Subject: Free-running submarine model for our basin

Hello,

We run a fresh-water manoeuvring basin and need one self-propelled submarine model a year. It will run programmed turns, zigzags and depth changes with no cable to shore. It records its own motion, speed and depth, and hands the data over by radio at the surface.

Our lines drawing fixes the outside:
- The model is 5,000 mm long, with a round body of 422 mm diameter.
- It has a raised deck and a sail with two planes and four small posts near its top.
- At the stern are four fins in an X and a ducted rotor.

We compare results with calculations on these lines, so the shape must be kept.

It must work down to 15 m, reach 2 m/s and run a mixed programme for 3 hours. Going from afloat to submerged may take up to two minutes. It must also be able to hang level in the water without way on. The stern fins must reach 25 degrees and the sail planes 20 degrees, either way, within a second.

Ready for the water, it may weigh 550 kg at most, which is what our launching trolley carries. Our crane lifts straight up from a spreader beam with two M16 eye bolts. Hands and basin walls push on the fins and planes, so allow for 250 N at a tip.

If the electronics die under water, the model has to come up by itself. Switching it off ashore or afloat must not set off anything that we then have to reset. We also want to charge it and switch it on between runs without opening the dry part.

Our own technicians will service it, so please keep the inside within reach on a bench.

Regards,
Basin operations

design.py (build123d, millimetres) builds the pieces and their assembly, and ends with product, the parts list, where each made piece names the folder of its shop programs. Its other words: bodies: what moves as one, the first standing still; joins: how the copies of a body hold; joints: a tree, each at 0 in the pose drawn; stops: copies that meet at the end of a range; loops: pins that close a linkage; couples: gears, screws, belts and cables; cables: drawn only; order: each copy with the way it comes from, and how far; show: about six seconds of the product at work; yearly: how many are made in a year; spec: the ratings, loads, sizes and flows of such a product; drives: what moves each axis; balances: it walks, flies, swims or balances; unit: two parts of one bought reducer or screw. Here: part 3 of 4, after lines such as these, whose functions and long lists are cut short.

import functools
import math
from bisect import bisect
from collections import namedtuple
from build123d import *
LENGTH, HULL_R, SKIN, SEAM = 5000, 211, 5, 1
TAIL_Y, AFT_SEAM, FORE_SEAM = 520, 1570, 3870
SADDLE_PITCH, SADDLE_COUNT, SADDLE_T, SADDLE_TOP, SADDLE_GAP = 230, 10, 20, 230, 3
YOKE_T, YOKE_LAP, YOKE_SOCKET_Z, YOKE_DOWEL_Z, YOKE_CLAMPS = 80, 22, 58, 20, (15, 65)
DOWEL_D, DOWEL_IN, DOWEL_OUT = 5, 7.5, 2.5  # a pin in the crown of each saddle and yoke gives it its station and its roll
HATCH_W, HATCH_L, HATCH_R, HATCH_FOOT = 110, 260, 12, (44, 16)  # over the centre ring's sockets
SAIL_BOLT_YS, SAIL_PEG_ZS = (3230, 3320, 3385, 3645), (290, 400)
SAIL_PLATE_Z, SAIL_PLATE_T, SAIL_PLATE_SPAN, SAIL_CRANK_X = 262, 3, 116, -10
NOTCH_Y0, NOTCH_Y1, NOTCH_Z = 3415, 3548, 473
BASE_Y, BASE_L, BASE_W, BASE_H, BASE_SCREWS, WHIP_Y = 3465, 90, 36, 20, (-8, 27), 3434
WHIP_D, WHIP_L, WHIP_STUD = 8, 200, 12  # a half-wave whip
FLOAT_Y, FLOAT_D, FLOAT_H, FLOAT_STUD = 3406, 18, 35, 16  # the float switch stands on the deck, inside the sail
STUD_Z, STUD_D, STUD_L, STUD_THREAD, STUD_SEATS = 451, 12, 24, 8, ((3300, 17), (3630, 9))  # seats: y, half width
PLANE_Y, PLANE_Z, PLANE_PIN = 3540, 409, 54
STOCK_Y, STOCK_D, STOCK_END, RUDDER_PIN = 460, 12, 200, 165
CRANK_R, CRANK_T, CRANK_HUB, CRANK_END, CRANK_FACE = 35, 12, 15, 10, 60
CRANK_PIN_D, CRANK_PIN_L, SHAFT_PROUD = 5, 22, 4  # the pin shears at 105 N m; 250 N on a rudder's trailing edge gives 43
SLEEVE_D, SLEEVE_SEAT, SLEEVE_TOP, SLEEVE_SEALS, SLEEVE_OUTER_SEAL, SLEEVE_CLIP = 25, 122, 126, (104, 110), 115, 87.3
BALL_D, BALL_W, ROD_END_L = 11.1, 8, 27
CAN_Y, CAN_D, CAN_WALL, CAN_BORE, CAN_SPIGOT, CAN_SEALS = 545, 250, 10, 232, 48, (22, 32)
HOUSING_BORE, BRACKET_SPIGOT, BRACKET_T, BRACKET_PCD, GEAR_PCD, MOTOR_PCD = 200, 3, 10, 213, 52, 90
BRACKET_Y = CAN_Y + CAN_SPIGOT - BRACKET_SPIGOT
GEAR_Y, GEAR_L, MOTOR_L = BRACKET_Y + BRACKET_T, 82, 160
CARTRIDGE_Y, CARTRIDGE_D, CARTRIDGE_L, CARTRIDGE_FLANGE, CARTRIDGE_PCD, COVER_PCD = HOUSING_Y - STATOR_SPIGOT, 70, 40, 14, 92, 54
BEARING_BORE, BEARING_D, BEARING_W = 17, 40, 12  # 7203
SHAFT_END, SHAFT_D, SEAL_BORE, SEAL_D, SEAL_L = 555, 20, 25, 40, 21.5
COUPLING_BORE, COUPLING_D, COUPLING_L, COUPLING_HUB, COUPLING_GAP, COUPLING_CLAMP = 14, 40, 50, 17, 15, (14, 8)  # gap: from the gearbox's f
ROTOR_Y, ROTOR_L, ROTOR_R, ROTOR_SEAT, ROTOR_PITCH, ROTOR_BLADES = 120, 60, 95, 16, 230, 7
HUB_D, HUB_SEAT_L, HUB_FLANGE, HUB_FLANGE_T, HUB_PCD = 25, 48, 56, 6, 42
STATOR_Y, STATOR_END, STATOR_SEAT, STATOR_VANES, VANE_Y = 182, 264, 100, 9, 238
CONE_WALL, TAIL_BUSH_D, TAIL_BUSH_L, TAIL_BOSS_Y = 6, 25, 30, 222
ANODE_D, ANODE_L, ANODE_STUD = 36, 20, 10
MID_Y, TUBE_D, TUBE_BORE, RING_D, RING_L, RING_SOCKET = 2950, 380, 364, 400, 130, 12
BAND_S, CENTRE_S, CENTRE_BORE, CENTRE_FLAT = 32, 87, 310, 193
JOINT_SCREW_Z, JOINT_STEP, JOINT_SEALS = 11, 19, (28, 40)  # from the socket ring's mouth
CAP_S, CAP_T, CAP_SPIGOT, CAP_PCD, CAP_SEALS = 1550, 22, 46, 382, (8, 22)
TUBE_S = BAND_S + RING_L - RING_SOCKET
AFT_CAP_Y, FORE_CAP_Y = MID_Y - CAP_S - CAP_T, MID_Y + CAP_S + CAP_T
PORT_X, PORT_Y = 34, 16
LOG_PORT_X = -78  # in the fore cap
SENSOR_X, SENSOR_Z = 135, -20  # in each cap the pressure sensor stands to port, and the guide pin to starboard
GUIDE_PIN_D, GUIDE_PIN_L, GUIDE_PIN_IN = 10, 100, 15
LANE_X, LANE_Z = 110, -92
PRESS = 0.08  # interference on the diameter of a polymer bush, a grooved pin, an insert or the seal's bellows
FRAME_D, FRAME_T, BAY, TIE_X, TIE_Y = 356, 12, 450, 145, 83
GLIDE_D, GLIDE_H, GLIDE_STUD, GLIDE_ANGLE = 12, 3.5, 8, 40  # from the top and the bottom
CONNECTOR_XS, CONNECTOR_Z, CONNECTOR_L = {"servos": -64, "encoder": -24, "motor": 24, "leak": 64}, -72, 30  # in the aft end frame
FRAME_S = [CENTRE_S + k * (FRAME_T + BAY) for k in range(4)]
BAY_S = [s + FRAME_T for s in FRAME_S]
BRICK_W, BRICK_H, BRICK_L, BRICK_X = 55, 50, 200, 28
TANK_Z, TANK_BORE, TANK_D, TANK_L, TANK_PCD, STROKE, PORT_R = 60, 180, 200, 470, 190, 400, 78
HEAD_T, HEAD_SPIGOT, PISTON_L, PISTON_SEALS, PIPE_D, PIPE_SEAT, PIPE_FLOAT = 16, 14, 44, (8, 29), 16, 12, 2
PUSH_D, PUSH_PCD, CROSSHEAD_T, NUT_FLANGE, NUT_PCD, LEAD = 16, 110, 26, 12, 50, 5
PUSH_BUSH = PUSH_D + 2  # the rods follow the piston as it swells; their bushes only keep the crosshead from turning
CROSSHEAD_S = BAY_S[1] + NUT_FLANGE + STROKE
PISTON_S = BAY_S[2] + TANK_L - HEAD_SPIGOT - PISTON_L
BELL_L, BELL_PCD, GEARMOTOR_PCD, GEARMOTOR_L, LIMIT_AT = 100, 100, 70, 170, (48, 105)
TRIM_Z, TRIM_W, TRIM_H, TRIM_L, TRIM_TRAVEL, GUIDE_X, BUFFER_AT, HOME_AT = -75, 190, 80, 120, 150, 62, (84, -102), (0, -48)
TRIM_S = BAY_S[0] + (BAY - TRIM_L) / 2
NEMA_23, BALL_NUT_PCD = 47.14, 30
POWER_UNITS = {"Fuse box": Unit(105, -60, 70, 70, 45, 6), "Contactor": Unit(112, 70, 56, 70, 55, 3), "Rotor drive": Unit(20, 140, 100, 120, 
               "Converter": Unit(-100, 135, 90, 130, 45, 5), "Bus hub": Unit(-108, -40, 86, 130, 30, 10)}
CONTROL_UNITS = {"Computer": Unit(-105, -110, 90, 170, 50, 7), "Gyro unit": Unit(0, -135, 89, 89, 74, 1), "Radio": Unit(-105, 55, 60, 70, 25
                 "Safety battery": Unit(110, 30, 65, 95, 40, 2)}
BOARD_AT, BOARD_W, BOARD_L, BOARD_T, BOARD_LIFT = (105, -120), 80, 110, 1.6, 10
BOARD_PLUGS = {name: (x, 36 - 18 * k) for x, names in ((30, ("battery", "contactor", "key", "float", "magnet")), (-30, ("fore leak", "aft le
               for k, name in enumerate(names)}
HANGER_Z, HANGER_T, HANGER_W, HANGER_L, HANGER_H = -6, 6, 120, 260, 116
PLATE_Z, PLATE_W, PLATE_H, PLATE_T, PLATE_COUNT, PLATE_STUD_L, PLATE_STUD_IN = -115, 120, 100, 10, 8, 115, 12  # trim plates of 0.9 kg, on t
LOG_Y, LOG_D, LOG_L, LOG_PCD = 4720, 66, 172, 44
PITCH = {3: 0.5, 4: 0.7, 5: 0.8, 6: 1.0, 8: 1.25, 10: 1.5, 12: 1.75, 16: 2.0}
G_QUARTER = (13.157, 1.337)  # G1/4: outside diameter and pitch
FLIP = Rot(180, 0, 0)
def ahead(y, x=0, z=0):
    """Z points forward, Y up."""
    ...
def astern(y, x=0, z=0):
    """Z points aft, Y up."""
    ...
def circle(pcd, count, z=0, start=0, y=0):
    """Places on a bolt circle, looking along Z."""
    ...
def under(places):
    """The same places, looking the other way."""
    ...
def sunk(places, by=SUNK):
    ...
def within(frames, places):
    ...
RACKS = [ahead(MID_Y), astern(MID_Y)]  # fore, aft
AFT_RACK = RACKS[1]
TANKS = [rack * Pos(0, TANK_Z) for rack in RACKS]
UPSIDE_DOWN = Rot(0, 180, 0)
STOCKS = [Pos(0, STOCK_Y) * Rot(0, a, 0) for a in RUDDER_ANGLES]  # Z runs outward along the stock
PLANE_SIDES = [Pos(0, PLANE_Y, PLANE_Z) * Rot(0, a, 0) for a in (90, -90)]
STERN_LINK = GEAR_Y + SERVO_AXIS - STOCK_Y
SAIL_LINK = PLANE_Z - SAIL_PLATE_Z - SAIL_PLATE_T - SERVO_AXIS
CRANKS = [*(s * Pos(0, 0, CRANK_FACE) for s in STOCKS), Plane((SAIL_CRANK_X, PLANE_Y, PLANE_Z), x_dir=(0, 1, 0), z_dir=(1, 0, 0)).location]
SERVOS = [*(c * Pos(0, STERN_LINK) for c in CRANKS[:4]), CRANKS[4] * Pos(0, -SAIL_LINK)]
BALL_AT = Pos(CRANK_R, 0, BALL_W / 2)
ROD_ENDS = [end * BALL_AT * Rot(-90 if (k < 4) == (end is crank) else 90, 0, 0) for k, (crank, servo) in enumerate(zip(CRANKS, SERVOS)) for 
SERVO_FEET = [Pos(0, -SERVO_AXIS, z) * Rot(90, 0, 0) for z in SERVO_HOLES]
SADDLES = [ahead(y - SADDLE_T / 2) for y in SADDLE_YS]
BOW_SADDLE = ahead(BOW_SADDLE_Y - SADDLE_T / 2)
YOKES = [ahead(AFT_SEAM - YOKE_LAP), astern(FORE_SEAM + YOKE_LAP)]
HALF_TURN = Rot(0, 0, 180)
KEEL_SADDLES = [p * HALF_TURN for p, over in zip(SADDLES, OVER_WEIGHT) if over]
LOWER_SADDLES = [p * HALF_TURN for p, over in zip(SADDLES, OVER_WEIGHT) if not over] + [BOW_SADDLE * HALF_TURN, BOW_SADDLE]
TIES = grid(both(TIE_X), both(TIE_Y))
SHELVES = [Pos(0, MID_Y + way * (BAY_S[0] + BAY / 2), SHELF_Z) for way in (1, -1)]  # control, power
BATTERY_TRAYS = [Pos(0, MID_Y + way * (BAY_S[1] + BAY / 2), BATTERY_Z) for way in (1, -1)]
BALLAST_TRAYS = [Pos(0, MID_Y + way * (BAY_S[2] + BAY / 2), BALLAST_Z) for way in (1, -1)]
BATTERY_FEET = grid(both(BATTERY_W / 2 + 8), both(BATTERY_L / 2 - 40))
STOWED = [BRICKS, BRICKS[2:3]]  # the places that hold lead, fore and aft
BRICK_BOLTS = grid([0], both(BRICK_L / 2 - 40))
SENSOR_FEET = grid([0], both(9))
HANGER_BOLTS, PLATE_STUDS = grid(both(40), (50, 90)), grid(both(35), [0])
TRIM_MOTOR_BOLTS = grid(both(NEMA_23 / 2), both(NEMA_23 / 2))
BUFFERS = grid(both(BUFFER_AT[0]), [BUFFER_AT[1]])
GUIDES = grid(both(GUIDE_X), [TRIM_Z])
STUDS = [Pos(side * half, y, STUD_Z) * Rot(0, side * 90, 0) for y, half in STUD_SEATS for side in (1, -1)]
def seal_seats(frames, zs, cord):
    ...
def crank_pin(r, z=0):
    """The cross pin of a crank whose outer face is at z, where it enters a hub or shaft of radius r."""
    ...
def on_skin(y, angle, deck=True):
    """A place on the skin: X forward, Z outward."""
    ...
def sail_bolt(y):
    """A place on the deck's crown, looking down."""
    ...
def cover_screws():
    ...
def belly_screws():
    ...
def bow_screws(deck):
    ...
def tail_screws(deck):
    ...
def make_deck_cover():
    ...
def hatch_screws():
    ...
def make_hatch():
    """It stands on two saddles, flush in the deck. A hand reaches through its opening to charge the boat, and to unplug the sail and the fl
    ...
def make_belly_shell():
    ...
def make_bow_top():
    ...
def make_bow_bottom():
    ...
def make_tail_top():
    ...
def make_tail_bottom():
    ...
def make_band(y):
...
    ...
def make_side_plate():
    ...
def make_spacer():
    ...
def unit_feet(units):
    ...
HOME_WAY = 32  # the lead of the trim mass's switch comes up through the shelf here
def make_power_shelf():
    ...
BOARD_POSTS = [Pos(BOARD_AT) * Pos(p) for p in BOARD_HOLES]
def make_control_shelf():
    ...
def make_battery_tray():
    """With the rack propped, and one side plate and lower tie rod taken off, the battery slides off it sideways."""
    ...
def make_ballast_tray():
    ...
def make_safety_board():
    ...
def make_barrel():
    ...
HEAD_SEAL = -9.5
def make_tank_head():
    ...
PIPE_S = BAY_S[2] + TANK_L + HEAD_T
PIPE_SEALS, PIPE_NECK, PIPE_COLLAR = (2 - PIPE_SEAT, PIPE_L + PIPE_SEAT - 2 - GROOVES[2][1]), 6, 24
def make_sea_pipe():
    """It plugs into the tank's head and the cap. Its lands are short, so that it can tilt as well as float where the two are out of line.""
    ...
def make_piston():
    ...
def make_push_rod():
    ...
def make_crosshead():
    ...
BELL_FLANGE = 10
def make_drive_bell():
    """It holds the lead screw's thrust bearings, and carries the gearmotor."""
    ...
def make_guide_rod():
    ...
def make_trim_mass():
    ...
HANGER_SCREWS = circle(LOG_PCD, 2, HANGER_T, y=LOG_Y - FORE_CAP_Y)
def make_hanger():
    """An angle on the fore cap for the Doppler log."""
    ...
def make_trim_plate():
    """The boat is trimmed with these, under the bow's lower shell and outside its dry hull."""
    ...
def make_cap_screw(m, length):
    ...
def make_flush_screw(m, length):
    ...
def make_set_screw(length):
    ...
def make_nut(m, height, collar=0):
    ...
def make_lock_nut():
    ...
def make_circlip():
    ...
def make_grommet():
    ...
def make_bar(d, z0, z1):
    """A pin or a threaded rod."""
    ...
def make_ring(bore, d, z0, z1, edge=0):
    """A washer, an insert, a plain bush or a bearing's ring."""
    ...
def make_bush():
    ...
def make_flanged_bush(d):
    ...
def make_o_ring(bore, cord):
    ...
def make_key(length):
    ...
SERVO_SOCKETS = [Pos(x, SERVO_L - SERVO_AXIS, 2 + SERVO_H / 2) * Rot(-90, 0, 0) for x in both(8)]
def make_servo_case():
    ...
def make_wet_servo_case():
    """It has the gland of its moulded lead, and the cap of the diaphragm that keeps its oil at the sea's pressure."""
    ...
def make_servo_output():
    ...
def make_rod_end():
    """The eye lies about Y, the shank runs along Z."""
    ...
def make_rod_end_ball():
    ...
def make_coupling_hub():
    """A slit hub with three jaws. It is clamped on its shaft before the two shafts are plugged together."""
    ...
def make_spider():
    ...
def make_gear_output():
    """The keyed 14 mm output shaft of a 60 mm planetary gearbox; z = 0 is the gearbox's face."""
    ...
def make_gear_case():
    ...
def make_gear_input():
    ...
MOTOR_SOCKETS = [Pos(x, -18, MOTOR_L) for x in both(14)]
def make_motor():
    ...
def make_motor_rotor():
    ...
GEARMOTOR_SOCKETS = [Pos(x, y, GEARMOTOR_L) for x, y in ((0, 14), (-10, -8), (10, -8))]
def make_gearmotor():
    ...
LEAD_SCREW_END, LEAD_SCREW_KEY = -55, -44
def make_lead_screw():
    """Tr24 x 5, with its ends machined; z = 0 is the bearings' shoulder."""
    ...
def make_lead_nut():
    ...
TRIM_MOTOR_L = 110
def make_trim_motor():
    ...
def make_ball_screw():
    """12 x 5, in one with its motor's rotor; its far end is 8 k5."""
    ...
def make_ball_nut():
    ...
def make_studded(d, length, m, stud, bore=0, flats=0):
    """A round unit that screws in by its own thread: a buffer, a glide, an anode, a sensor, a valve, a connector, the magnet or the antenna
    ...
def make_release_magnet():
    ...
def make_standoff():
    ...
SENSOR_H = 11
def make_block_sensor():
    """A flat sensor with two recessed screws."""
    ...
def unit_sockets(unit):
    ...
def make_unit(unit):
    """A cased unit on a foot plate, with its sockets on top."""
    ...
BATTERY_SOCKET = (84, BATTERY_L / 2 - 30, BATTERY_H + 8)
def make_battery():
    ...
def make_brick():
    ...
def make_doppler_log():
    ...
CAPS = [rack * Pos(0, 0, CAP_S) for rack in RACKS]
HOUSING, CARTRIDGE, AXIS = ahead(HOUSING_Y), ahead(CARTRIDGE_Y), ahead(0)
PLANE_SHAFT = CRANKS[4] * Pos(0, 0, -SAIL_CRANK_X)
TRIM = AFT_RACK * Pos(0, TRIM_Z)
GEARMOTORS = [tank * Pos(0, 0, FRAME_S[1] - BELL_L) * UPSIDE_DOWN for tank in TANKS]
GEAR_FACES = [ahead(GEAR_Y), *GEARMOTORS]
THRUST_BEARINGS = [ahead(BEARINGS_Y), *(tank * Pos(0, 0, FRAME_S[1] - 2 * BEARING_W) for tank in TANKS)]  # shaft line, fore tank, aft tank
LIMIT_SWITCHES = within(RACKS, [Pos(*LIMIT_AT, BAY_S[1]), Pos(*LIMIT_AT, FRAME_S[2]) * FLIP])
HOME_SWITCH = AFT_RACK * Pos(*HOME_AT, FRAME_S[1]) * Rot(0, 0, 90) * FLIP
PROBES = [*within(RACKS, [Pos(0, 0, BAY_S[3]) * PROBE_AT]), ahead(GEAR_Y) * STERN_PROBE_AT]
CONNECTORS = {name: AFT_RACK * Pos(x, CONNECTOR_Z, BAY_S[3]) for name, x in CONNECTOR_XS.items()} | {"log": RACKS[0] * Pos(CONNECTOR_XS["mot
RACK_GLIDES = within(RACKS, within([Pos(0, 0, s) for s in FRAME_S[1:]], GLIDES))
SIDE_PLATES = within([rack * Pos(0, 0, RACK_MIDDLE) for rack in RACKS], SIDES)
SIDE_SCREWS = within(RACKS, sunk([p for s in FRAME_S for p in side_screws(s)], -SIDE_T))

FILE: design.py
HALF_RINGS = {"Upper saddle": SADDLES, "Lower saddle": LOWER_SADDLES, "Keel saddle": KEEL_SADDLES, "Upper yoke": YOKES, "Lower yoke": within(YOKES, [HALF_TURN])}
DOWELS = [(f"{name}-{n}", p * dowel(YOKE_DOWEL_Z if "yoke" in name else SADDLE_T / 2)) for name, places in HALF_RINGS.items() for n, p in enumerate(places, 1)]
HANGER = Pos(0, FORE_CAP_Y, HANGER_Z)
PLATES, LOG = ahead(FORE_CAP_Y, 0, PLATE_Z), Pos(0, LOG_Y, HANGER_Z)
LEAD_BRICKS = [tray * p for tray, places in zip(BALLAST_TRAYS, STOWED) for p in places]
BRICK_TOPS = sunk(within(LEAD_BRICKS, BRICK_BOLTS), -BRICK_H)
BOARD = SHELVES[0] * Pos(*BOARD_AT, BOARD_LIFT)
UNITS = {name: (shelf * Pos(u.x, u.y), u) for shelf, units in zip(SHELVES, (CONTROL_UNITS, POWER_UNITS)) for name, u in units.items()}
TIE_L, STUD_IN, PORT_L, PORT_THREAD, SENSOR_L, WET_SOCKET_H = 1435, 9, 16, 14, 40, 26
LINK_STUDS = [link - 2 * (ROD_END_L - STUD_IN) for link in (STERN_LINK, SAIL_LINK)]


def along(frames, *zs):
    return within(frames, [Pos(0, 0, z) for z in zs])


def copies(piece, places):
    return [place * piece for place in places]


def unit_copy(name):
    return UNITS[name][0] * make_unit(UNITS[name][1])


if __name__ == "__main__":
    assembly = Compound(children=[
        # Shell
        Location() * make_bow_top(),  # Bow top-1
        UPSIDE_DOWN * make_bow_bottom(),  # Bow bottom-1
        Location() * make_deck_cover(),  # Deck cover-1
        Location() * make_hatch(),  # Hatch-1
        *copies(make_flush_screw(5, 35), sunk(hatch_screws())),  # Hatch screw
        UPSIDE_DOWN * make_belly_shell(),  # Belly shell-1
        Location() * make_tail_top(),  # Tail top-1
        UPSIDE_DOWN * make_tail_bottom(),  # Tail bottom-1
        *copies(make_flush_screw(5, 20), sunk(cover_screws() + within([UPSIDE_DOWN], belly_screws()))),  # Midbody screw
        *copies(make_flush_screw(5, 20), sunk(bow_screws(True) + within([UPSIDE_DOWN], bow_screws(False)))),  # Bow screw
        *copies(make_flush_screw(5, 16), sunk(tail_screws(True) + within([UPSIDE_DOWN], tail_screws(False)))),  # Tail screw
        Location() * make_band(AFT_SEAM),  # Aft tape band-1
        Location() * make_band(FORE_SEAM),  # Fore tape band-1
        *copies(make_patch(), sunk(cover_screws(), -0.06)),  # Tape patch
        *copies(make_upper_saddle(), SADDLES),  # Upper saddle
        *copies(make_lower_saddle(), LOWER_SADDLES),  # Lower saddle
        *copies(make_keel_saddle(), KEEL_SADDLES),  # Keel saddle
        *copies(make_cap_screw(4, 50), within(within(SADDLES + [BOW_SADDLE], [Rot(), HALF_TURN]), clamp_screws([SADDLE_T / 2]))),  # Saddle screw
        *copies(make_upper_yoke(), YOKES),  # Upper yoke
        *copies(make_lower_yoke(), within(YOKES, [HALF_TURN])),  # Lower yoke
        *copies(make_cap_screw(4, 50), within(within(YOKES, [Rot(), HALF_TURN]), clamp_screws(YOKE_CLAMPS))),  # Yoke screw
        *copies(make_bar(DOWEL_D + PRESS, -DOWEL_IN, DOWEL_OUT), [p for _, p in DOWELS]),  # Saddle dowel
        *copies(make_lifting_socket(), within(YOKES, [YOKE_SOCKET])),  # Lifting socket
        on_skin(WHIP_Y, 0) * make_grommet(),  # Grommet-1
        on_skin(FLOAT_Y, 0) * make_studded(FLOAT_D, FLOAT_H, 8, FLOAT_STUD),  # Float switch-1
        sail_bolt(FLOAT_Y) * Pos(0, 0, SKIN + 0.04) * make_nut(8, 6.8, 2.4),  # Float nut-1
        # Sail
        Location() * make_sail_nose(),  # Sail nose-1
        Location() * make_sail_tail(),  # Sail tail-1
        *copies(make_ring(5, 6, -10, 0), [sail_bolt(y) for y in SAIL_BOLT_YS]),  # Sail insert
        *copies(make_cap_screw(5, 16), sunk([sail_bolt(y) for y in SAIL_BOLT_YS], -SKIN)),  # Sail bolt
        *copies(make_ring(4, 5, -8, 0), SAIL_PLATE_BOLTS + BASE_BOLTS + within([AXIS], DUCT_INSERTS + circle(HUB_PCD, 4, ROTOR_Y + HUB_FLANGE_Z, 45))),  # Small insert
        Pos(0, PLANE_Y, SAIL_PLATE_Z) * make_servo_plate(),  # Servo plate-1
        *copies(make_cap_screw(4, 10), sunk(SAIL_PLATE_BOLTS, -SAIL_PLATE_T)),  # Servo plate screw
        *copies(make_cap_screw(4, 12), sunk(within(SERVOS[4:], SERVO_FEET), -SAIL_PLATE_T)),  # Sail servo screw
        PLANE_SHAFT * make_plane_shaft(),  # Plane shaft-1
        *copies(make_bush(), along(PLANE_SIDES, PLANE_BUSH)),  # Plane bush
        *copies(make_sail_plane(), PLANE_SIDES),  # Sail plane
        *copies(make_bar(4 + PRESS, 0, 16), within(PLANE_SIDES, [pin_place(PLANE_PIN, -8)])),  # Plane pin
        Pos(0, BASE_Y, NOTCH_Z) * make_antenna_base(),  # Antenna base-1
        *copies(make_cap_screw(4, 20), sunk(BASE_BOLTS, -BASE_SEAT)),  # Antenna base screw
        Pos(0, WHIP_Y, NOTCH_Z + BASE_H) * make_studded(WHIP_D, WHIP_L, 6, WHIP_STUD),  # Antenna-1
        *copies(make_ring(6, 7, -STUD_THREAD, 0), STUDS),  # Stud insert
        *copies(make_sail_stud(), STUDS),  # Sail stud
        # Rudders, and the five linkages
        *copies(make_rudder(), STOCKS),  # Rudder
        *copies(make_bar(4 + PRESS, 0, 30), within(STOCKS, [pin_place(RUDDER_PIN, -15)])),  # Rudder pin
        *copies(make_stock(), STOCKS),  # Stock
        *copies(make_sleeve(), STOCKS),  # Sleeve
        *copies(make_o_ring(21.5, 2), seal_seats(STOCKS, [SLEEVE_OUTER_SEAL], 2)),  # Sleeve seal
        *copies(make_circlip(), along(STOCKS, SLEEVE_CLIP)),  # Circlip
        *copies(make_bush(), along(STOCKS, SLEEVE_FOOT, SLEEVE_TOP - BUSH_L)),  # Stock bush
        *copies(make_o_ring(12, 2), seal_seats(STOCKS, SLEEVE_SEALS, 2)),  # Stock seal
        *copies(make_ring(13, 24, 0, THRUST_WASHER_T), along(STOCKS, SLEEVE_TOP)),  # Thrust washer
        *copies(make_crank(), CRANKS + SERVOS),  # Crank
        *copies(make_bar(CRANK_PIN_D + PRESS, -CRANK_PIN_L, 0), within(CRANKS + SERVOS, [crank_pin(CRANK_PIN_L / 2)])),  # Crank pin
        *copies(make_rod_end_ball(), within(CRANKS + SERVOS, [BALL_AT])),  # Rod end ball
        *copies(make_cap_screw(5, 16), within(CRANKS + SERVOS, [Pos(CRANK_R, 0, BALL_W)])),  # Ball screw pin
        *copies(make_rod_end(), ROD_ENDS),  # Rod end
        *copies(make_nut(5, 4.7), along(ROD_ENDS, ROD_END_L)),  # Rod nut
        *copies(make_bar(5, -LINK_STUDS[0], 0), under(along(ROD_ENDS[0:8:2], ROD_END_L - STUD_IN))),  # Rudder rod
        ROD_ENDS[8] * Pos(0, 0, ROD_END_L - STUD_IN) * FLIP * make_bar(5, -LINK_STUDS[1], 0),  # Plane rod-1
        *copies(make_servo_case(), SERVOS[:4]),  # Servo case
        *copies(make_servo_output(), SERVOS[:4]),  # Servo output
        SERVOS[4] * make_wet_servo_case(),  # Wet servo case-1
        SERVOS[4] * make_servo_output(),  # Wet servo output-1
        ahead(BRACKET_Y) * make_servo_bracket(),  # Servo bracket-1
        *copies(make_cap_screw(4, 20), sunk(within(SERVOS[:4], SERVO_FEET), -BRACKET_T)),  # Servo screw
        *copies(make_cap_screw(5, 16), within([ahead(GEAR_Y)], bracket_screws(0))),  # Bracket screw
        # Stern and pump-jet
        HOUSING * make_stern_housing(),  # Stern housing-1
        ahead(CAN_Y) * make_stern_tube(),  # Stern tube-1
        *copies(make_o_ring(226, 3.53), seal_seats([ahead(CAN_Y), astern(AFT_CAP_Y)], CAN_SEALS, 3.53)),  # Stern tube seal
        *copies(make_flush_screw(5, 16), sunk(within([ahead(CAN_Y), astern(AFT_CAP_Y)], can_screws(CAN_SCREW_Z)))),  # Stern tube screw
        CARTRIDGE * make_cartridge(),  # Cartridge-1
        *copies(make_o_ring(64, 3.53), seal_seats([CARTRIDGE], [CARTRIDGE_SEAL], 3.53)),  # Cartridge seal
        *copies(make_cap_screw(6, 25), within([CARTRIDGE], under(circle(CARTRIDGE_PCD, 6, -CARTRIDGE_FLANGE)))),  # Cartridge screw

        ahead(SHAFT_NUT_Y) * make_bearing_cover(),  # Bearing cover-1
        *copies(make_cap_screw(4, 12), within([ahead(SHAFT_NUT_Y)], circle(COVER_PCD, 4, COVER_T))),  # Bearing cover screw
        *copies(make_ring(BEARING_BORE, 28.5, 0, BEARING_W, 0.6), along(THRUST_BEARINGS, 0, BEARING_W)),  # Bearing inner ring
        *copies(make_ring(29, BEARING_D, 0, BEARING_W, 0.6), along(THRUST_BEARINGS, 0, BEARING_W)),  # Bearing outer ring
        *copies(make_lock_nut(), [ahead(SHAFT_NUT_Y), *under(THRUST_BEARINGS[1:])]),  # Bearing nut
        AXIS * make_shaft(),  # Shaft-1
        ahead(SEAL_Y) * make_ring(SEAL_BORE + 0.8, SEAL_D + PRESS, 0, SEAL_SEAT_L, 0.6),  # Seal seat-1
        ahead(SEAL_Y) * make_ring(SEAL_BORE - PRESS, SEAL_D - 1, -SEAL_L, 0, 0.6),  # Seal head-1
        AXIS * Pos(0, *SHAFT_KEYS[0][:2]) * make_key(ROTOR_KEY_L),  # Rotor key-1
        *copies(make_key(KEY_L), [AXIS * Pos(0, *SHAFT_KEYS[1][:2]), *within(TANKS, [Pos(0, COUPLING_BORE / 2, FRAME_S[1] + LEAD_SCREW_KEY)])]),  # Key
        *copies(make_coupling_hub(), along(GEAR_FACES, -COUPLING_GAP - COUPLING_L) + within(along(GEAR_FACES, -COUPLING_GAP), [UPSIDE_DOWN])),  # Coupling hub
        *copies(make_spider(), along(GEAR_FACES, -COUPLING_GAP - COUPLING_L)),  # Coupling spider
        ahead(GEAR_Y) * make_gear_case(),  # Gearbox case-1
        ahead(GEAR_Y) * make_gear_output(),  # Gearbox output-1
        ahead(GEAR_Y) * make_gear_input(),  # Gearbox input-1
        *copies(make_cap_screw(5, 20), within([ahead(BRACKET_Y)], under(circle(GEAR_PCD, 4)))),  # Gearbox screw
        ahead(GEAR_Y + GEAR_L) * make_motor(),  # Motor stator-1
        ahead(GEAR_Y + GEAR_L) * make_motor_rotor(),  # Motor rotor-1
        *copies(make_cap_screw(5, 20), within([ahead(GEAR_Y + GEAR_L)], circle(MOTOR_PCD, 4, 10, 45))),  # Motor screw
        *copies(make_studded(ANODE_D, ANODE_L, 6, ANODE_STUD), [CAPS[0] * BOW_ANODE, HOUSING * STERN_ANODE]),  # Anode
        AXIS * make_tail_cone(),  # Tail cone-1
        *copies(make_flush_screw(5, 25), sunk(within([AXIS], CONE_SCREWS))),  # Tail cone screw
        AXIS * make_stator(),  # Stator-1
        ahead(STATOR_Y) * make_ring(SHAFT_D + 0.25, TAIL_BUSH_D + PRESS, 0, TAIL_BUSH_L, 0.5),  # Tail bush-1
        *copies(make_cap_screw(5, 16), within([AXIS], STATOR_SCREWS)),  # Stator screw
        ahead(ROTOR_Y) * make_rotor(),  # Rotor-1
        ahead(ROTOR_Y) * make_hub_sleeve(),  # Hub sleeve-1
        *copies(make_flush_screw(4, 12), sunk(within([ahead(ROTOR_Y)], circle(HUB_PCD, 4, ROTOR_L, 45)))),  # Hub screw
        astern(ROTOR_Y) * make_ring(13, 24, 0, 2.5),  # Rotor washer-1
        astern(ROTOR_Y - 2.5) * make_nut(12, 10.8, 3.6),  # Rotor nut-1
        AXIS * make_spinner(),  # Spinner-1
        AXIS * SPINNER_LOCK * Pos(0, 0, SPINNER_LOCK_L) * make_set_screw(SPINNER_LOCK_L),  # Spinner set screw-1
        AXIS * make_duct(),  # Duct-1
        *copies(make_flush_screw(4, 30), sunk(within([AXIS], DUCT_SCREWS))),  # Duct screw
        # Pressure hull
        RACKS[0] * make_centre_ring(),  # Centre ring-1
        *copies(make_pressure_tube(), along(RACKS, TUBE_S)),  # Pressure tube
        *copies(make_socket_ring(), along(RACKS, BAND_S)),  # Socket ring
        *copies(make_flange_ring(), under(CAPS)),  # Flange ring
        *copies(make_flush_screw(6, 25), sunk(within(RACKS, joint_screws(BAND_S + JOINT_SCREW_Z)))),  # Joint screw
        CAPS[0] * make_fore_cap(),  # Fore cap-1
        CAPS[1] * make_aft_cap(),  # Aft cap-1
        *copies(make_cap_screw(6, 35), within(CAPS, circle(CAP_PCD, 12, CAP_T, 15))),  # Cap screw
        *copies(make_bar(GUIDE_PIN_D + PRESS, -GUIDE_PIN_IN, GUIDE_PIN_L - GUIDE_PIN_IN), [cap * pin for cap, pin in zip(CAPS, GUIDE_PINS)]),  # Guide pin
        *copies(make_o_ring(365, 5.33), seal_seats(along(RACKS, BAND_S), JOINT_SEALS, 5.33)),  # Joint seal
        *copies(make_o_ring(355, 5.33), seal_seats(CAPS, CAP_GROOVES, 5.33)),  # Hull seal
        CAPS[0] * LOG_PORT * make_studded(14, PORT_L, 10, PORT_THREAD, 5.2, 16),  # Penetrator-1
        top_port("antenna") * make_studded(16, WET_SOCKET_H, 10, PORT_THREAD, 0, 17),  # Antenna socket-1
        top_port("sail") * make_studded(16, WET_SOCKET_H, 10, PORT_THREAD, 0, 17),  # Sail socket-1
        top_port("relief") * make_studded(15, 22, 10, PORT_THREAD, 0, 16),  # Relief valve-1
        top_port("float") * make_studded(16, WET_SOCKET_H, 10, PORT_THREAD, 0, 17),  # Float socket-1
        top_port("key") * make_studded(14, 40, 10, PORT_THREAD, 0, 16),  # Key switch-1
        top_port("charge") * make_studded(16, 30, 10, PORT_THREAD, 0, 17),  # Charge socket-1
        CAPS[0] * VACUUM_PORT * make_studded(12, 20, 10, PORT_THREAD, 0, 16),  # Vacuum port-1
        *copies(make_studded(20, SENSOR_L, G_QUARTER[0], 12, 0, 22), [cap * port for cap, port in zip(CAPS, SENSOR_PORTS)]),  # Pressure sensor
        MAGNET * make_release_magnet(),  # Release magnet-1
        Pos(0, MID_Y) * make_drop_weight(),  # Drop weight-1
        # Racks
        *copies(make_bar(10, -TIE_L, 0), within(along(RACKS, CENTRE_S - 20 + TIE_L), TIES)),  # Tie rod
        *copies(make_spacer(), within(along(RACKS, *BAY_S[:3]), TIES)),  # Spacer
        *copies(make_ring(10.5, 20, 0, 2), within(along(RACKS, BAY_S[3]), TIES)),  # Tie washer
        *copies(make_nut(10, 8.4, 3), within(along(RACKS, BAY_S[3] + 2), TIES)),  # Tie nut
        *copies(make_inner_frame(), along(RACKS, FRAME_S[0])),  # Inner frame
        *copies(make_drive_frame(), along(RACKS, FRAME_S[1])),  # Drive frame
        *copies(make_tank_frame(), along(RACKS, FRAME_S[2])),  # Tank frame
        *copies(make_end_frame(), along(RACKS, FRAME_S[3])),  # End frame
        *copies(make_side_plate(), SIDE_PLATES),  # Side plate
        *copies(make_cap_screw(6, 16), SIDE_SCREWS),  # Side plate screw
        *copies(make_studded(GLIDE_D, GLIDE_H, 6, GLIDE_STUD), RACK_GLIDES),  # Glide
        *copies(make_studded(24, CONNECTOR_L, 20, FRAME_T), CONNECTORS.values()),  # Connector
        SHELVES[0] * make_control_shelf(),  # Control shelf-1
        SHELVES[1] * make_power_shelf(),  # Power shelf-1
        *copies(make_battery_tray(), BATTERY_TRAYS),  # Battery tray
        *copies(make_battery(), BATTERY_TRAYS),  # Battery
        *copies(make_cap_screw(6, 12), sunk(within(BATTERY_TRAYS, BATTERY_FEET), -4)),  # Battery screw
        *copies(make_ballast_tray(), BALLAST_TRAYS),  # Ballast tray
        *copies(make_brick(), LEAD_BRICKS),  # Lead brick
        *copies(make_ring(6.4, 12, 0, 1.6), BRICK_TOPS),  # Brick washer
        *copies(make_cap_screw(6, 60), along(BRICK_TOPS, 1.6)),  # Brick bolt
        unit_copy("Computer"),  # Computer-1
        unit_copy("Gyro unit"),  # Gyro unit-1
        unit_copy("Radio"),  # Radio-1
        unit_copy("Safety battery"),  # Safety battery-1
        unit_copy("Fuse box"),  # Fuse box-1
        unit_copy("Contactor"),  # Contactor-1
        unit_copy("Rotor drive"),  # Rotor drive-1
        unit_copy("Converter"),  # Converter-1
        unit_copy("Bus hub"),  # Bus hub-1
        *copies(make_cap_screw(4, 10), sunk(within(SHELVES[:1], unit_feet(CONTROL_UNITS.values())) + within(SHELVES[1:], unit_feet(POWER_UNITS.values())), -3)),  # Unit screw
        BOARD * make_safety_board(),  # Safety board-1
        *copies(make_standoff(), within(SHELVES[:1], BOARD_POSTS)),  # Standoff
        *copies(make_cap_screw(3, 6), sunk(within(SHELVES[:1], BOARD_POSTS), -BOARD_LIFT - BOARD_T)),  # Board screw
        *copies(make_block_sensor(), LIMIT_SWITCHES + [HOME_SWITCH]),  # Limit switch
        *copies(make_block_sensor(), PROBES),  # Leak probe
        *copies(make_cap_screw(3, 16), sunk(within(LIMIT_SWITCHES + [HOME_SWITCH] + PROBES[:2], SENSOR_FEET), 4 - SENSOR_H)),  # Sensor screw
        *copies(make_cap_screw(3, 12), sunk(within(PROBES[2:], SENSOR_FEET), 4 - SENSOR_H)),  # Stern probe screw
        # Piston tanks, drawn empty
        *copies(make_barrel(), along(TANKS, BAY_S[2])),  # Barrel
        *copies(make_cap_screw(5, 25), within(TANKS, under(circle(TANK_PCD, 6, FRAME_S[2])))),  # Barrel screw
        *copies(make_tank_head(), along(TANKS, BAY_S[2] + TANK_L)),  # Tank head
        *copies(make_o_ring(174, 3.53), seal_seats(along(TANKS, BAY_S[2] + TANK_L), [HEAD_SEAL], 3.53)),  # Head seal
        *copies(make_cap_screw(5, 30), within(TANKS, circle(TANK_PCD, 6, PIPE_S))),  # Head screw
        *copies(make_sea_pipe(), within(TANKS, [Pos(0, PORT_R, PIPE_S)])),  # Sea pipe
        *copies(make_o_ring(12.5, 2), seal_seats(within(TANKS, [Pos(0, PORT_R, PIPE_S)]), PIPE_SEALS, 2)),  # Pipe seal
        *copies(make_piston(), along(TANKS, PISTON_S)),  # Piston
        *copies(make_o_ring(170.5, 5.33), seal_seats(along(TANKS, PISTON_S), PISTON_SEALS, 5.33)),  # Piston seal
        *copies(make_push_rod(), within(TANKS, circle(PUSH_PCD, 3, CROSSHEAD_S + CROSSHEAD_T, 90))),  # Push rod
        *copies(make_flanged_bush(PUSH_BUSH), within(TANKS, under(circle(PUSH_PCD, 3, FRAME_S[2], 90)))),  # Push rod bush
        *copies(make_crosshead(), along(TANKS, CROSSHEAD_S)),  # Crosshead
        *copies(make_cap_screw(8, 40), within(TANKS, under(circle(PUSH_PCD, 3, CROSSHEAD_S, 90)))),  # Push rod screw
        *copies(make_lead_nut(), along(TANKS, CROSSHEAD_S)),  # Lead nut
        *copies(make_cap_screw(5, 35), within(TANKS, circle(NUT_PCD, 6, CROSSHEAD_S + CROSSHEAD_T))),  # Lead nut screw
        *copies(make_lead_screw(), along(TANKS, FRAME_S[1])),  # Lead screw
        *copies(make_bush(), along(TANKS, FRAME_S[2])),  # Lead screw bush
        *copies(make_drive_bell(), along(TANKS, FRAME_S[1] - BELL_L)),  # Drive bell
        *copies(make_cap_screw(8, 20), within(TANKS, under(circle(BELL_PCD, 4, FRAME_S[1] - BELL_FLANGE)))),  # Bell screw
        *copies(make_gearmotor(), GEARMOTORS),  # Gearmotor case
        *copies(make_gear_output(), GEARMOTORS),  # Gearmotor output
        *copies(make_cap_screw(5, 20), within(GEARMOTORS, circle(GEARMOTOR_PCD, 4, 8, 45))),  # Gearmotor screw
        # Trim slide
        TRIM * Pos(0, 0, TRIM_S) * make_trim_mass(),  # Trim mass-1
        *copies(make_flanged_bush(PUSH_D), within([AFT_RACK], under(sunk(GUIDES, -TRIM_S)) + sunk(GUIDES, -TRIM_S - TRIM_L))),  # Trim bush
        *copies(make_guide_rod(), within([AFT_RACK], sunk(GUIDES, -BAY_S[0]))),  # Guide rod
        *copies(make_cap_screw(8, 25), within([AFT_RACK], under(sunk(GUIDES, -FRAME_S[0])) + sunk(GUIDES, -BAY_S[1]))),  # Guide rod screw
        *copies(make_studded(16, (BAY - TRIM_L) / 2 - TRIM_TRAVEL, 6, 10), within([AFT_RACK], sunk(BUFFERS, -BAY_S[0]) + under(sunk(BUFFERS, -FRAME_S[1])))),  # Buffer
        TRIM * Pos(0, 0, FRAME_S[0]) * make_trim_motor(),  # Trim motor-1
        TRIM * Pos(0, 0, FRAME_S[0]) * make_ball_screw(),  # Ball screw-1
        TRIM * Pos(0, 0, TRIM_S) * make_ball_nut(),  # Ball nut-1
        *copies(make_cap_screw(4, 16), within([TRIM], under(sunk(TRIM_MOTOR_BOLTS, 5 - FRAME_S[0])))),  # Trim motor screw
        *copies(make_cap_screw(3, 16), within([TRIM], under(circle(BALL_NUT_PCD, 4, TRIM_S - 10, 45)))),  # Ball nut screw
        TRIM * Pos(0, 0, FRAME_S[1]) * make_ring(8, 12.5, 0, 7),  # Tail bearing inner ring-1
        TRIM * Pos(0, 0, FRAME_S[1]) * make_ring(13.1, 22, 0, 7, 0.3),  # Tail bearing outer ring-1
        # Bow
        HANGER * make_hanger(),  # Hanger-1
        *copies(make_cap_screw(6, 16), within([ahead(FORE_CAP_Y + HANGER_T)], HANGER_BOLTS)),  # Hanger bolt
        *copies(make_flush_screw(6, 16), sunk(within([HANGER], HANGER_SCREWS))),  # Hanger screw
        *copies(make_trim_plate(), along([PLATES], *(PLATE_T * k for k in range(PLATE_COUNT)))),  # Trim plate
        *copies(make_bar(8, -PLATE_STUD_L, 0), within(along([PLATES], PLATE_STUD_L - PLATE_STUD_IN), PLATE_STUDS)),  # Trim plate stud
        *copies(make_nut(8, 6.8, 2.4), within(along([PLATES], PLATE_T * PLATE_COUNT), PLATE_STUDS)),  # Trim plate nut
        LOG * make_doppler_log(),  # Doppler log-1
    ])
    assembly.position = (0, 0, HULL_R)  # the keel lies on the floor


# ================================================================ Cables

def spot(place):
    """A point of the hull's frame, in the product's."""
    p = place.position if isinstance(place, Location) else Vector(place)
    return [round(v, 2) for v in p + Vector(0, 0, HULL_R)]


def way(place, local=(0, 0, 1)):
    """The direction of a place's Z axis."""
    return [round(v, 4) for v in (place * Pos(local)).position - place.position]


def cable(d, colour, *corners):
    """A cable from plug to plug, which takes each corner at a radius of 3.3 diameters."""
    points = [c.position if isinstance(c, Location) else Vector(c) for c in corners]
    runs = [(b - a).normalized() for a, b in zip(points, points[1:])]
    through = [(points[0], runs[0])]
    for p, before, after in zip(points[1:], runs, runs[1:]):
        leg = max(3.3 * d * math.tan(math.radians(before.get_angle(after)) / 2), d)
        through += [(p - before * leg, before), (p + after * leg, after)]
    through.append((points[-1], runs[-1]))
    return {"d": d, "finish": f"{colour} rubber", "through": [["hull", spot(p), [round(v, 4) for v in run]] for p, run in through]}


def rise(start, z):
    return [start, (start.X, start.Y, z)]


def plug(name, k, z):
    """From a unit's socket straight up to the height z."""
    place, unit = UNITS[name]
    return rise((place * unit_sockets(unit)[k] * Pos(0, 0, 8)).position, z)


def board_plug(name, z):
    return rise((BOARD * Pos(*BOARD_PLUGS[name], BOARD_T)).position, z)


def straight_out(place, length):
    return [place * Pos(0, 0, 8), place * Pos(0, 0, 8 + length)]


def to(corners):
    return corners[::-1]


def amidships(x, z, forward=1):
    """Through both inner frames and the centre ring."""
    return [(x, MID_Y - forward * (BAY_S[0] + 25), z), (x, MID_Y + forward * (BAY_S[0] + 25), z)]


def lane(forward, x, high, low):
    return [(x, MID_Y + forward * s, z) for s, z in ((FRAME_S[1] - 40, high), (BAY_S[1] + 40, high), (FRAME_S[2] - 60, low), (BAY_S[2] + 60, low))]


def to_connector(name, x, z):
    """From a lane to the back of a connector in an end frame."""
    end = CONNECTORS[name] * Pos(0, 0, -FRAME_T)
    return [(x, (end * Pos(0, 0, -220)).position.Y, z), end * Pos(0, 0, -70), end]


def stern_tail(name):
    """From a connector's plug through the aft cap. It lies folded in the stern tube, so that it can be unplugged with the stern drawn 400 off."""
    x, start = 0.7 * CONNECTOR_XS[name], CONNECTORS[name] * Pos(0, 0, CONNECTOR_L)
    return [start, start * Pos(0, 0, 12), *((x, AFT_CAP_Y - behind, z) for behind, z in ((70, -60), (130, 60), (370, 60), (370, 0), (170, 0), (170, -60), (390, -60)))]


def battery_lead(k, forward):
    start = BATTERY_TRAYS[k] * Pos(BATTERY_SOCKET[0], -forward * BATTERY_SOCKET[1], BATTERY_SOCKET[2])
    return [start, start * Pos(0, -forward * 90)]


def limit_lead(k):
    """From a tank's limit switch through the drive frame to its gearmotor's driver."""
    x, y = SENSOR_WAY[0] + 5 * (k % 2), LIMIT_AT[1]
    switch, rack = LIMIT_SWITCHES[k] * Pos(0, 0, SENSOR_H / 2), RACKS[k // 2]
    end = straight_out(GEARMOTORS[k // 2] * GEARMOTOR_SOCKETS[1 + k % 2], 20 + 8 * (k % 2))
    return [switch * Pos(9, 0), switch * Pos(x - LIMIT_AT[0], 0), rack * Pos(x, y, (rack.inverse() * end[1]).position.Z), *to(end)]


def probe_lead(k):
    """From a leak probe through its end frame."""
    probe, side = PROBES[k] * Pos(0, 0, SENSOR_H / 2), LEAD_WAY * (2 * k - 1)
    return [probe * Pos(9, 0), probe * Pos(35, 0), *(RACKS[k] * Pos(side, LANE_Z, s) for s in (BAY_S[3] + SENSOR_H / 2, FRAME_S[3] - 60))]


def under_port(name, z, forward=0):
    end = top_port(name) * Pos(0, forward, -PORT_THREAD)
    return to(rise(end.position, z))


def into_sail(name, x):
    """From its plug on the centre ring, forward over the saddles and up through the grommet."""
    start, over = (top_port(name) * Pos(0, 0, WET_SOCKET_H)).position, SADDLE_TOP + 6
    return [*rise(start, over), (start.X, WHIP_Y - 45, over), (x, WHIP_Y, over)]


def float_lead():
    """From its plug on the centre ring, past the hatch's foot and over the saddles, then up to the switch from under the deck."""
    start, over, x = (top_port("float") * Pos(0, 0, WET_SOCKET_H)).position, SADDLE_TOP + 6, HATCH_FOOT[0] / 2 + 5
    return [*rise(start, over), (x, MID_Y + 70, over), (x, FLOAT_Y - 76, over), (0, FLOAT_Y, over - 21), on_skin(FLOAT_Y, 0) * Pos(0, 0, -FLOAT_STUD)]


def log_lead():
    """From its plug, in a loop that lets the fore cap be drawn 300 off, and out through the penetrator."""
    start, outside, z = CONNECTORS["log"] * Pos(0, 0, CONNECTOR_L), FORE_CAP_Y + PORT_L + 22, HANGER_Z - 20
    loop = ((start.position.X, CONNECTOR_Z), (70, CONNECTOR_Z), (70, -135), (LOG_PORT_X, -135), (LOG_PORT_X, LANE_Z))
    return [start, *((x, start.position.Y + 17, low) for x, low in loop), *rise(Vector(LOG_PORT_X, outside, LANE_Z), z), (LOG_PORT_X, LOG_Y, z), LOG * Pos(-LOG_D / 2 - 7, 0, -20)]


def sensor_lead(k):
    """Through the end frame, and in a loop that lets the cap be drawn off, to the sensor's plug."""
    sensor, side = CAPS[k] * SENSOR_PORTS[k], 1 - 2 * k
    loop = ((LEAD_WAY, LANE_Z, -140), (LEAD_WAY, LANE_Z, -16), (SENSOR_X - 20, 45, -16), (SENSOR_X, 45, -SENSOR_L - 14))
    return [*(CAPS[k] * Pos(side * x, z, s) for x, z, s in loop), sensor * Pos(0, 0, SENSOR_L + 14), sensor * Pos(0, 0, SENSOR_L)]


def servo_plug(k, side, length=30):
    return straight_out(SERVOS[k] * SERVO_SOCKETS[side], length)


def motor_plug(k):
    return straight_out(ahead(GEAR_Y + GEAR_L) * MOTOR_SOCKETS[k], 90)


def trim_plug(k, z):
    start = (TRIM * Pos(10 - 20 * k, 0, FRAME_S[0] - TRIM_MOTOR_L - 8)).position
    return [start, *rise(start + Vector(0, 22), z)]


def gearmotor_plug(k):
    return straight_out(GEARMOTORS[k] * GEARMOTOR_SOCKETS[0], 45)


def wiring():
    home = HOME_SWITCH * Pos(0, 0, SENSOR_H / 2)
    home_y, shelf_y = home.position.Y, SHELVES[1].position.Y
    stern_probe = PROBES[2] * Pos(0, 0, SENSOR_H / 2)
    return [
        # 48 V
        cable(8, "orange", *battery_lead(1, -1), (91, shelf_y - 140, 75), *to(plug("Fuse box", 0, 75))),
        cable(8, "orange", *battery_lead(0, 1), (72, MID_Y + 430, 92), *amidships(72, 92, -1), *to(plug("Fuse box", 1, 92))),
        cable(8, "orange", *plug("Fuse box", 3, 76), *to(plug("Contactor", 1, 76))),
        cable(8, "orange", *plug("Contactor", 0, 78), *to(plug("Rotor drive", 1, 78))),
        cable(8, "orange", *plug("Fuse box", 2, 112), *to(plug("Converter", 1, 112))),
        cable(6, "orange", *plug("Fuse box", 4, 122), *under_port("charge", 122)),
        cable(8, "orange", *plug("Rotor drive", 0, 102), (66, shelf_y + 50, 102), (66, shelf_y - 80, 102), *lane(-1, 116, 34, -84), *to_connector("motor", 116, -78)),
        cable(8, "orange", *stern_tail("motor"), *to(motor_plug(0))),
        cable(4, "orange", *plug("Fuse box", 5, 68), (90, shelf_y + 20, 68), *amidships(80, 68), *to(board_plug("main battery", 68))),
        # 24 V with RS-485
        cable(6, "red", *plug("Converter", 0, 62), *to(plug("Bus hub", 8, 62))),
        cable(6, "red", *plug("Bus hub", 0, 48), *lane(-1, -122, 40, -79), *to_connector("servos", -122, -72)),
        cable(6, "red", *stern_tail("servos"), *to(servo_plug(2, 0, 120))),
        cable(6, "red", *servo_plug(2, 1), *to(servo_plug(3, 0))),
        cable(6, "red", *servo_plug(3, 1), *to(servo_plug(0, 0))),
        cable(6, "red", *servo_plug(0, 1), *to(servo_plug(1, 0))),
        cable(6, "red", *plug("Bus hub", 3, 74), (-60, shelf_y + 98, 74), *to(gearmotor_plug(1))),
        cable(6, "red", *plug("Bus hub", 5, 96), *amidships(-50, 96), *to(gearmotor_plug(0))),
        cable(5, "red", *plug("Bus hub", 2, 86), amidships(-30, 86)[0], *to(trim_plug(0, 86))),
        cable(5, "red", *plug("Bus hub", 4, 132), (-20, MID_Y + PORT_Y, 132), *under_port("sail", 132)),
        cable(5, "red", *into_sail("sail", 4), (4, WHIP_Y, 372), *to(servo_plug(4, 0, 29))),
        # 12 V and signals
        cable(5, "blue", *plug("Converter", 4, 72), *amidships(-100, 72), *to(plug("Computer", 0, 72))),
        cable(4, "blue", *plug("Converter", 2, 104), *amidships(90, 82), *to(plug("Safety battery", 0, 82))),
        cable(5, "grey", *plug("Bus hub", 6, 80), *amidships(-86, 80), *to(plug("Computer", 1, 80))),
        cable(5, "grey", *plug("Bus hub", 7, 56), (-50, shelf_y + 110, 56), *to(plug("Rotor drive", 2, 56))),
        cable(5, "green", *plug("Rotor drive", 3, 118), (-66, shelf_y + 40, 118), (-66, shelf_y - 90, 118), *lane(-1, -114, 28, -87), *to_connector("encoder", -114, -80)),
        cable(5, "green", *stern_tail("encoder"), *to(motor_plug(1))),
        cable(4, "grey", *plug("Bus hub", 1, 44), *lane(-1, -107, 18, -95), *sensor_lead(1)),
        cable(4, "grey", home * Pos(0, 14), *rise(Vector(HOME_WAY, home_y, HOME_AT[1]), 0), *rise(Vector(48, shelf_y - 110, 0), 132), amidships(20, 110)[0], *to(trim_plug(1, 110))),
        *[cable(4, "grey", *limit_lead(k)) for k in range(4)],
        cable(5, "grey", *plug("Computer", 3, 88), *to(plug("Gyro unit", 0, 88))),
        cable(5, "grey", *plug("Computer", 6, 62), *to(plug("Radio", 0, 62))),
        cable(3, "black", *plug("Radio", 1, 112), *under_port("antenna", 112)),
        cable(3, "black", *into_sail("antenna", -4), (-4, WHIP_Y, 385), (0, WHIP_Y, 420), (0, WHIP_Y, NOTCH_Z + BASE_H - WHIP_STUD)),
        cable(4, "grey", *plug("Computer", 4, 70), (-134, MID_Y + 420, 70), *lane(1, -120, 30, -92), *sensor_lead(0)),
        cable(5, "grey", *plug("Computer", 5, 66), (-72, MID_Y + 420, 66), *lane(1, -108, 20, -82), *to_connector("log", -108, -76)),
        cable(5, "grey", *log_lead()),
        # Stop circuit
        cable(4, "yellow", *plug("Safety battery", 1, 50), *to(board_plug("battery", 50))),
        cable(4, "yellow", *board_plug("contactor", 62), *amidships(104, 62, -1), *to(plug("Contactor", 2, 62))),
        cable(4, "yellow", *board_plug("key", 56), amidships(60, 100)[1], *under_port("key", 100, 2)),
        cable(4, "yellow", *plug("Converter", 3, 112), *under_port("key", 112, -2)),
        cable(4, "yellow", *board_plug("float", 88), amidships(36, 88)[1], *under_port("float", 88)),
        cable(4, "yellow", *float_lead()),
        cable(5, "yellow", *board_plug("magnet", 40), (110, MID_Y + 40, 40), (110, MID_Y, -100), (70, MID_Y, -128), *to(rise((MAGNET * Pos(0, 0, -PORT_THREAD)).position, -128))),
        cable(4, "yellow", *board_plug("fore leak", 44), (66, MID_Y + 420, 44), *lane(1, 110, 40, -92), *to(probe_lead(0))),
        cable(4, "yellow", *board_plug("aft leak", 76), *amidships(60, 76, -1), (58, shelf_y - 90, 76), *lane(-1, 107, 44, -94), *to(probe_lead(1))),
        cable(4, "yellow", *board_plug("stern leak", 84), *amidships(50, 84, -1), (50, shelf_y - 120, 84), *lane(-1, 124, 22, -78), *to_connector("leak", 124, -66)),
        cable(4, "yellow", *stern_tail("leak"), stern_probe * Pos(24, 0, 200), stern_probe * Pos(24, 0), stern_probe * Pos(9, 0)),
        cable(4, "grey", *board_plug("computer", 104), *to(plug("Computer", 2, 104))),
    ]


# ================================================================ The product

def some(name, *numbers):
    return [f"{name}-{n}" for n in numbers]


def first(name, count):
    return some(name, *range(1, count + 1))


def share(name, count, k):
    """The k-th set (from 0) of so many copies."""
    return some(name, *range(k * count + 1, (k + 1) * count + 1))


def made(name, material, finish, **more):
    return {name: {"folder": name.lower().replace(" ", "_"), "material": material, "finish": finish, **more}}


def bought(name, what, finish=None, grams=None, **more):
    return {name: {"bought": what, **({"finish": finish} if finish else {}), **({"grams": grams} if grams else {}), **more}}


def thread(male, d, z0, z1, pitch=None):
    return [{"male": male, "d": d, "pitch": pitch or PITCH[d], "from": [0, 0, z0], "to": [0, 0, z1]}]


YELLOW, LEMON, TAPE_YELLOW, ANODISED = "#f5e60a paint", "#f4f53c paint", "#fbf75a plastic", "dark grey anodised aluminium"
ALU, STAINLESS, ACETAL = "aluminium 6061-T6", "stainless steel 316", "acetal (POM)"
SERVO = "sealed brushless servo actuator 24 V 30 W, 100:1, output clutch that slips at 6 to 7 N m, absolute encoder on the output, RS-485, cross-drilled output"
WET_SERVO = "subsea brushless servo actuator 24 V 30 W, 100:1, output clutch that slips at 6 to 7 N m, absolute encoder on the output, RS-485, cross-drilled output, oil-filled and compensated to 100 m, moulded lead with wet-mate plug"
GEARBOX, MOTOR = "planetary gearbox 60 mm, 3:1, 28 N m", "brushless servomotor 48 V 750 W, 2.2 N m, to 3600 rpm, with encoder"
GEARMOTOR = "brushless motor 24 V 100 W with planetary gearhead 50:1, 10 N m, encoder and driver"
TRIM_DRIVE = "NEMA 23 stepper motor 24 V 2 A with power-off brake, driver and ball screw 12 x 5"
LEAD_SCREW, ROD_END = "lead screw Tr24 x 5 with bronze flange nut", "rod end M5, female, ISO 12240-4 series K"
BEARING, FACE_SEAL = "angular contact ball bearing 7203, 17 x 40 x 12", "rubber-bellows face seal 25 mm, carbon on ceramic, seat in a rubber cup"
# All are A4 stainless. Screws and set screws that turn or shake, the studs and the lifting sockets go in with threadlocker.
STANDARD_PARTS = {
    "ISO10642 M4x12": ["Hub screw"], "ISO10642 M4x30": ["Duct screw"], "ISO10642 M5x16": ["Tail screw", "Stern tube screw"], "ISO10642 M5x20": ["Midbody screw", "Bow screw"],
    "ISO10642 M5x25": ["Tail cone screw"], "ISO10642 M5x35": ["Hatch screw"], "ISO10642 M6x16": ["Hanger screw"], "ISO4762 M3x12": ["Stern probe screw"],
    "ISO10642 M6x25": ["Joint screw"], "ISO4762 M3x6": ["Board screw"], "ISO4762 M3x16": ["Sensor screw", "Ball nut screw"], "ISO4762 M4x10": ["Servo plate screw", "Unit screw"],
    "ISO4762 M4x12": ["Sail servo screw", "Bearing cover screw"], "ISO4762 M4x16": ["Trim motor screw"], "ISO4762 M4x20": ["Servo screw", "Antenna base screw"],
    "ISO4762 M4x50": ["Saddle screw", "Yoke screw"], "ISO4762 M5x16": ["Sail bolt", "Stator screw", "Ball screw pin", "Bracket screw"],
    "ISO4762 M5x20": ["Gearbox screw", "Motor screw", "Gearmotor screw"], "ISO4762 M5x25": ["Barrel screw"], "ISO4762 M5x30": ["Head screw"],
    "ISO4762 M5x35": ["Lead nut screw"], "ISO4762 M6x12": ["Battery screw"], "ISO4762 M6x16": ["Hanger bolt", "Side plate screw"], "ISO4762 M6x25": ["Cartridge screw"], "ISO4762 M6x35": ["Cap screw"],
    "ISO4762 M6x60": ["Brick bolt"], "ISO4762 M8x20": ["Bell screw"], "ISO4762 M8x25": ["Guide rod screw"], "ISO4762 M8x40": ["Push rod screw"], f"ROD M8x{PLATE_STUD_L}": ["Trim plate stud"],
    f"ISO4026 M6x{SPINNER_LOCK_L}": ["Spinner set screw"], "ISO4032 M5": ["Rod nut"], "ISO7040 M8": ["Trim plate nut", "Float nut"], "ISO7040 M10": ["Tie nut"], "ISO7040 M12": ["Rotor nut"], "ISO7089 M6": ["Brick washer"],
    "ISO7089 M10": ["Tie washer"], "ISO7089 M12": ["Rotor washer"], f"ROD M10x{TIE_L}": ["Tie rod"], f"ROD M5x{LINK_STUDS[0]}": ["Rudder rod"], f"ROD M5x{LINK_STUDS[1]}": ["Plane rod"]}
O_RINGS = {"Joint seal": "365x5.33", "Hull seal": "355x5.33", "Stern tube seal": "226x3.53", "Cartridge seal": "64x3.53", "Head seal": "174x3.53", "Piston seal": "170.5x5.33",
           "Pipe seal": "12.5x2", "Stock seal": "12x2", "Sleeve seal": "21.5x2"}
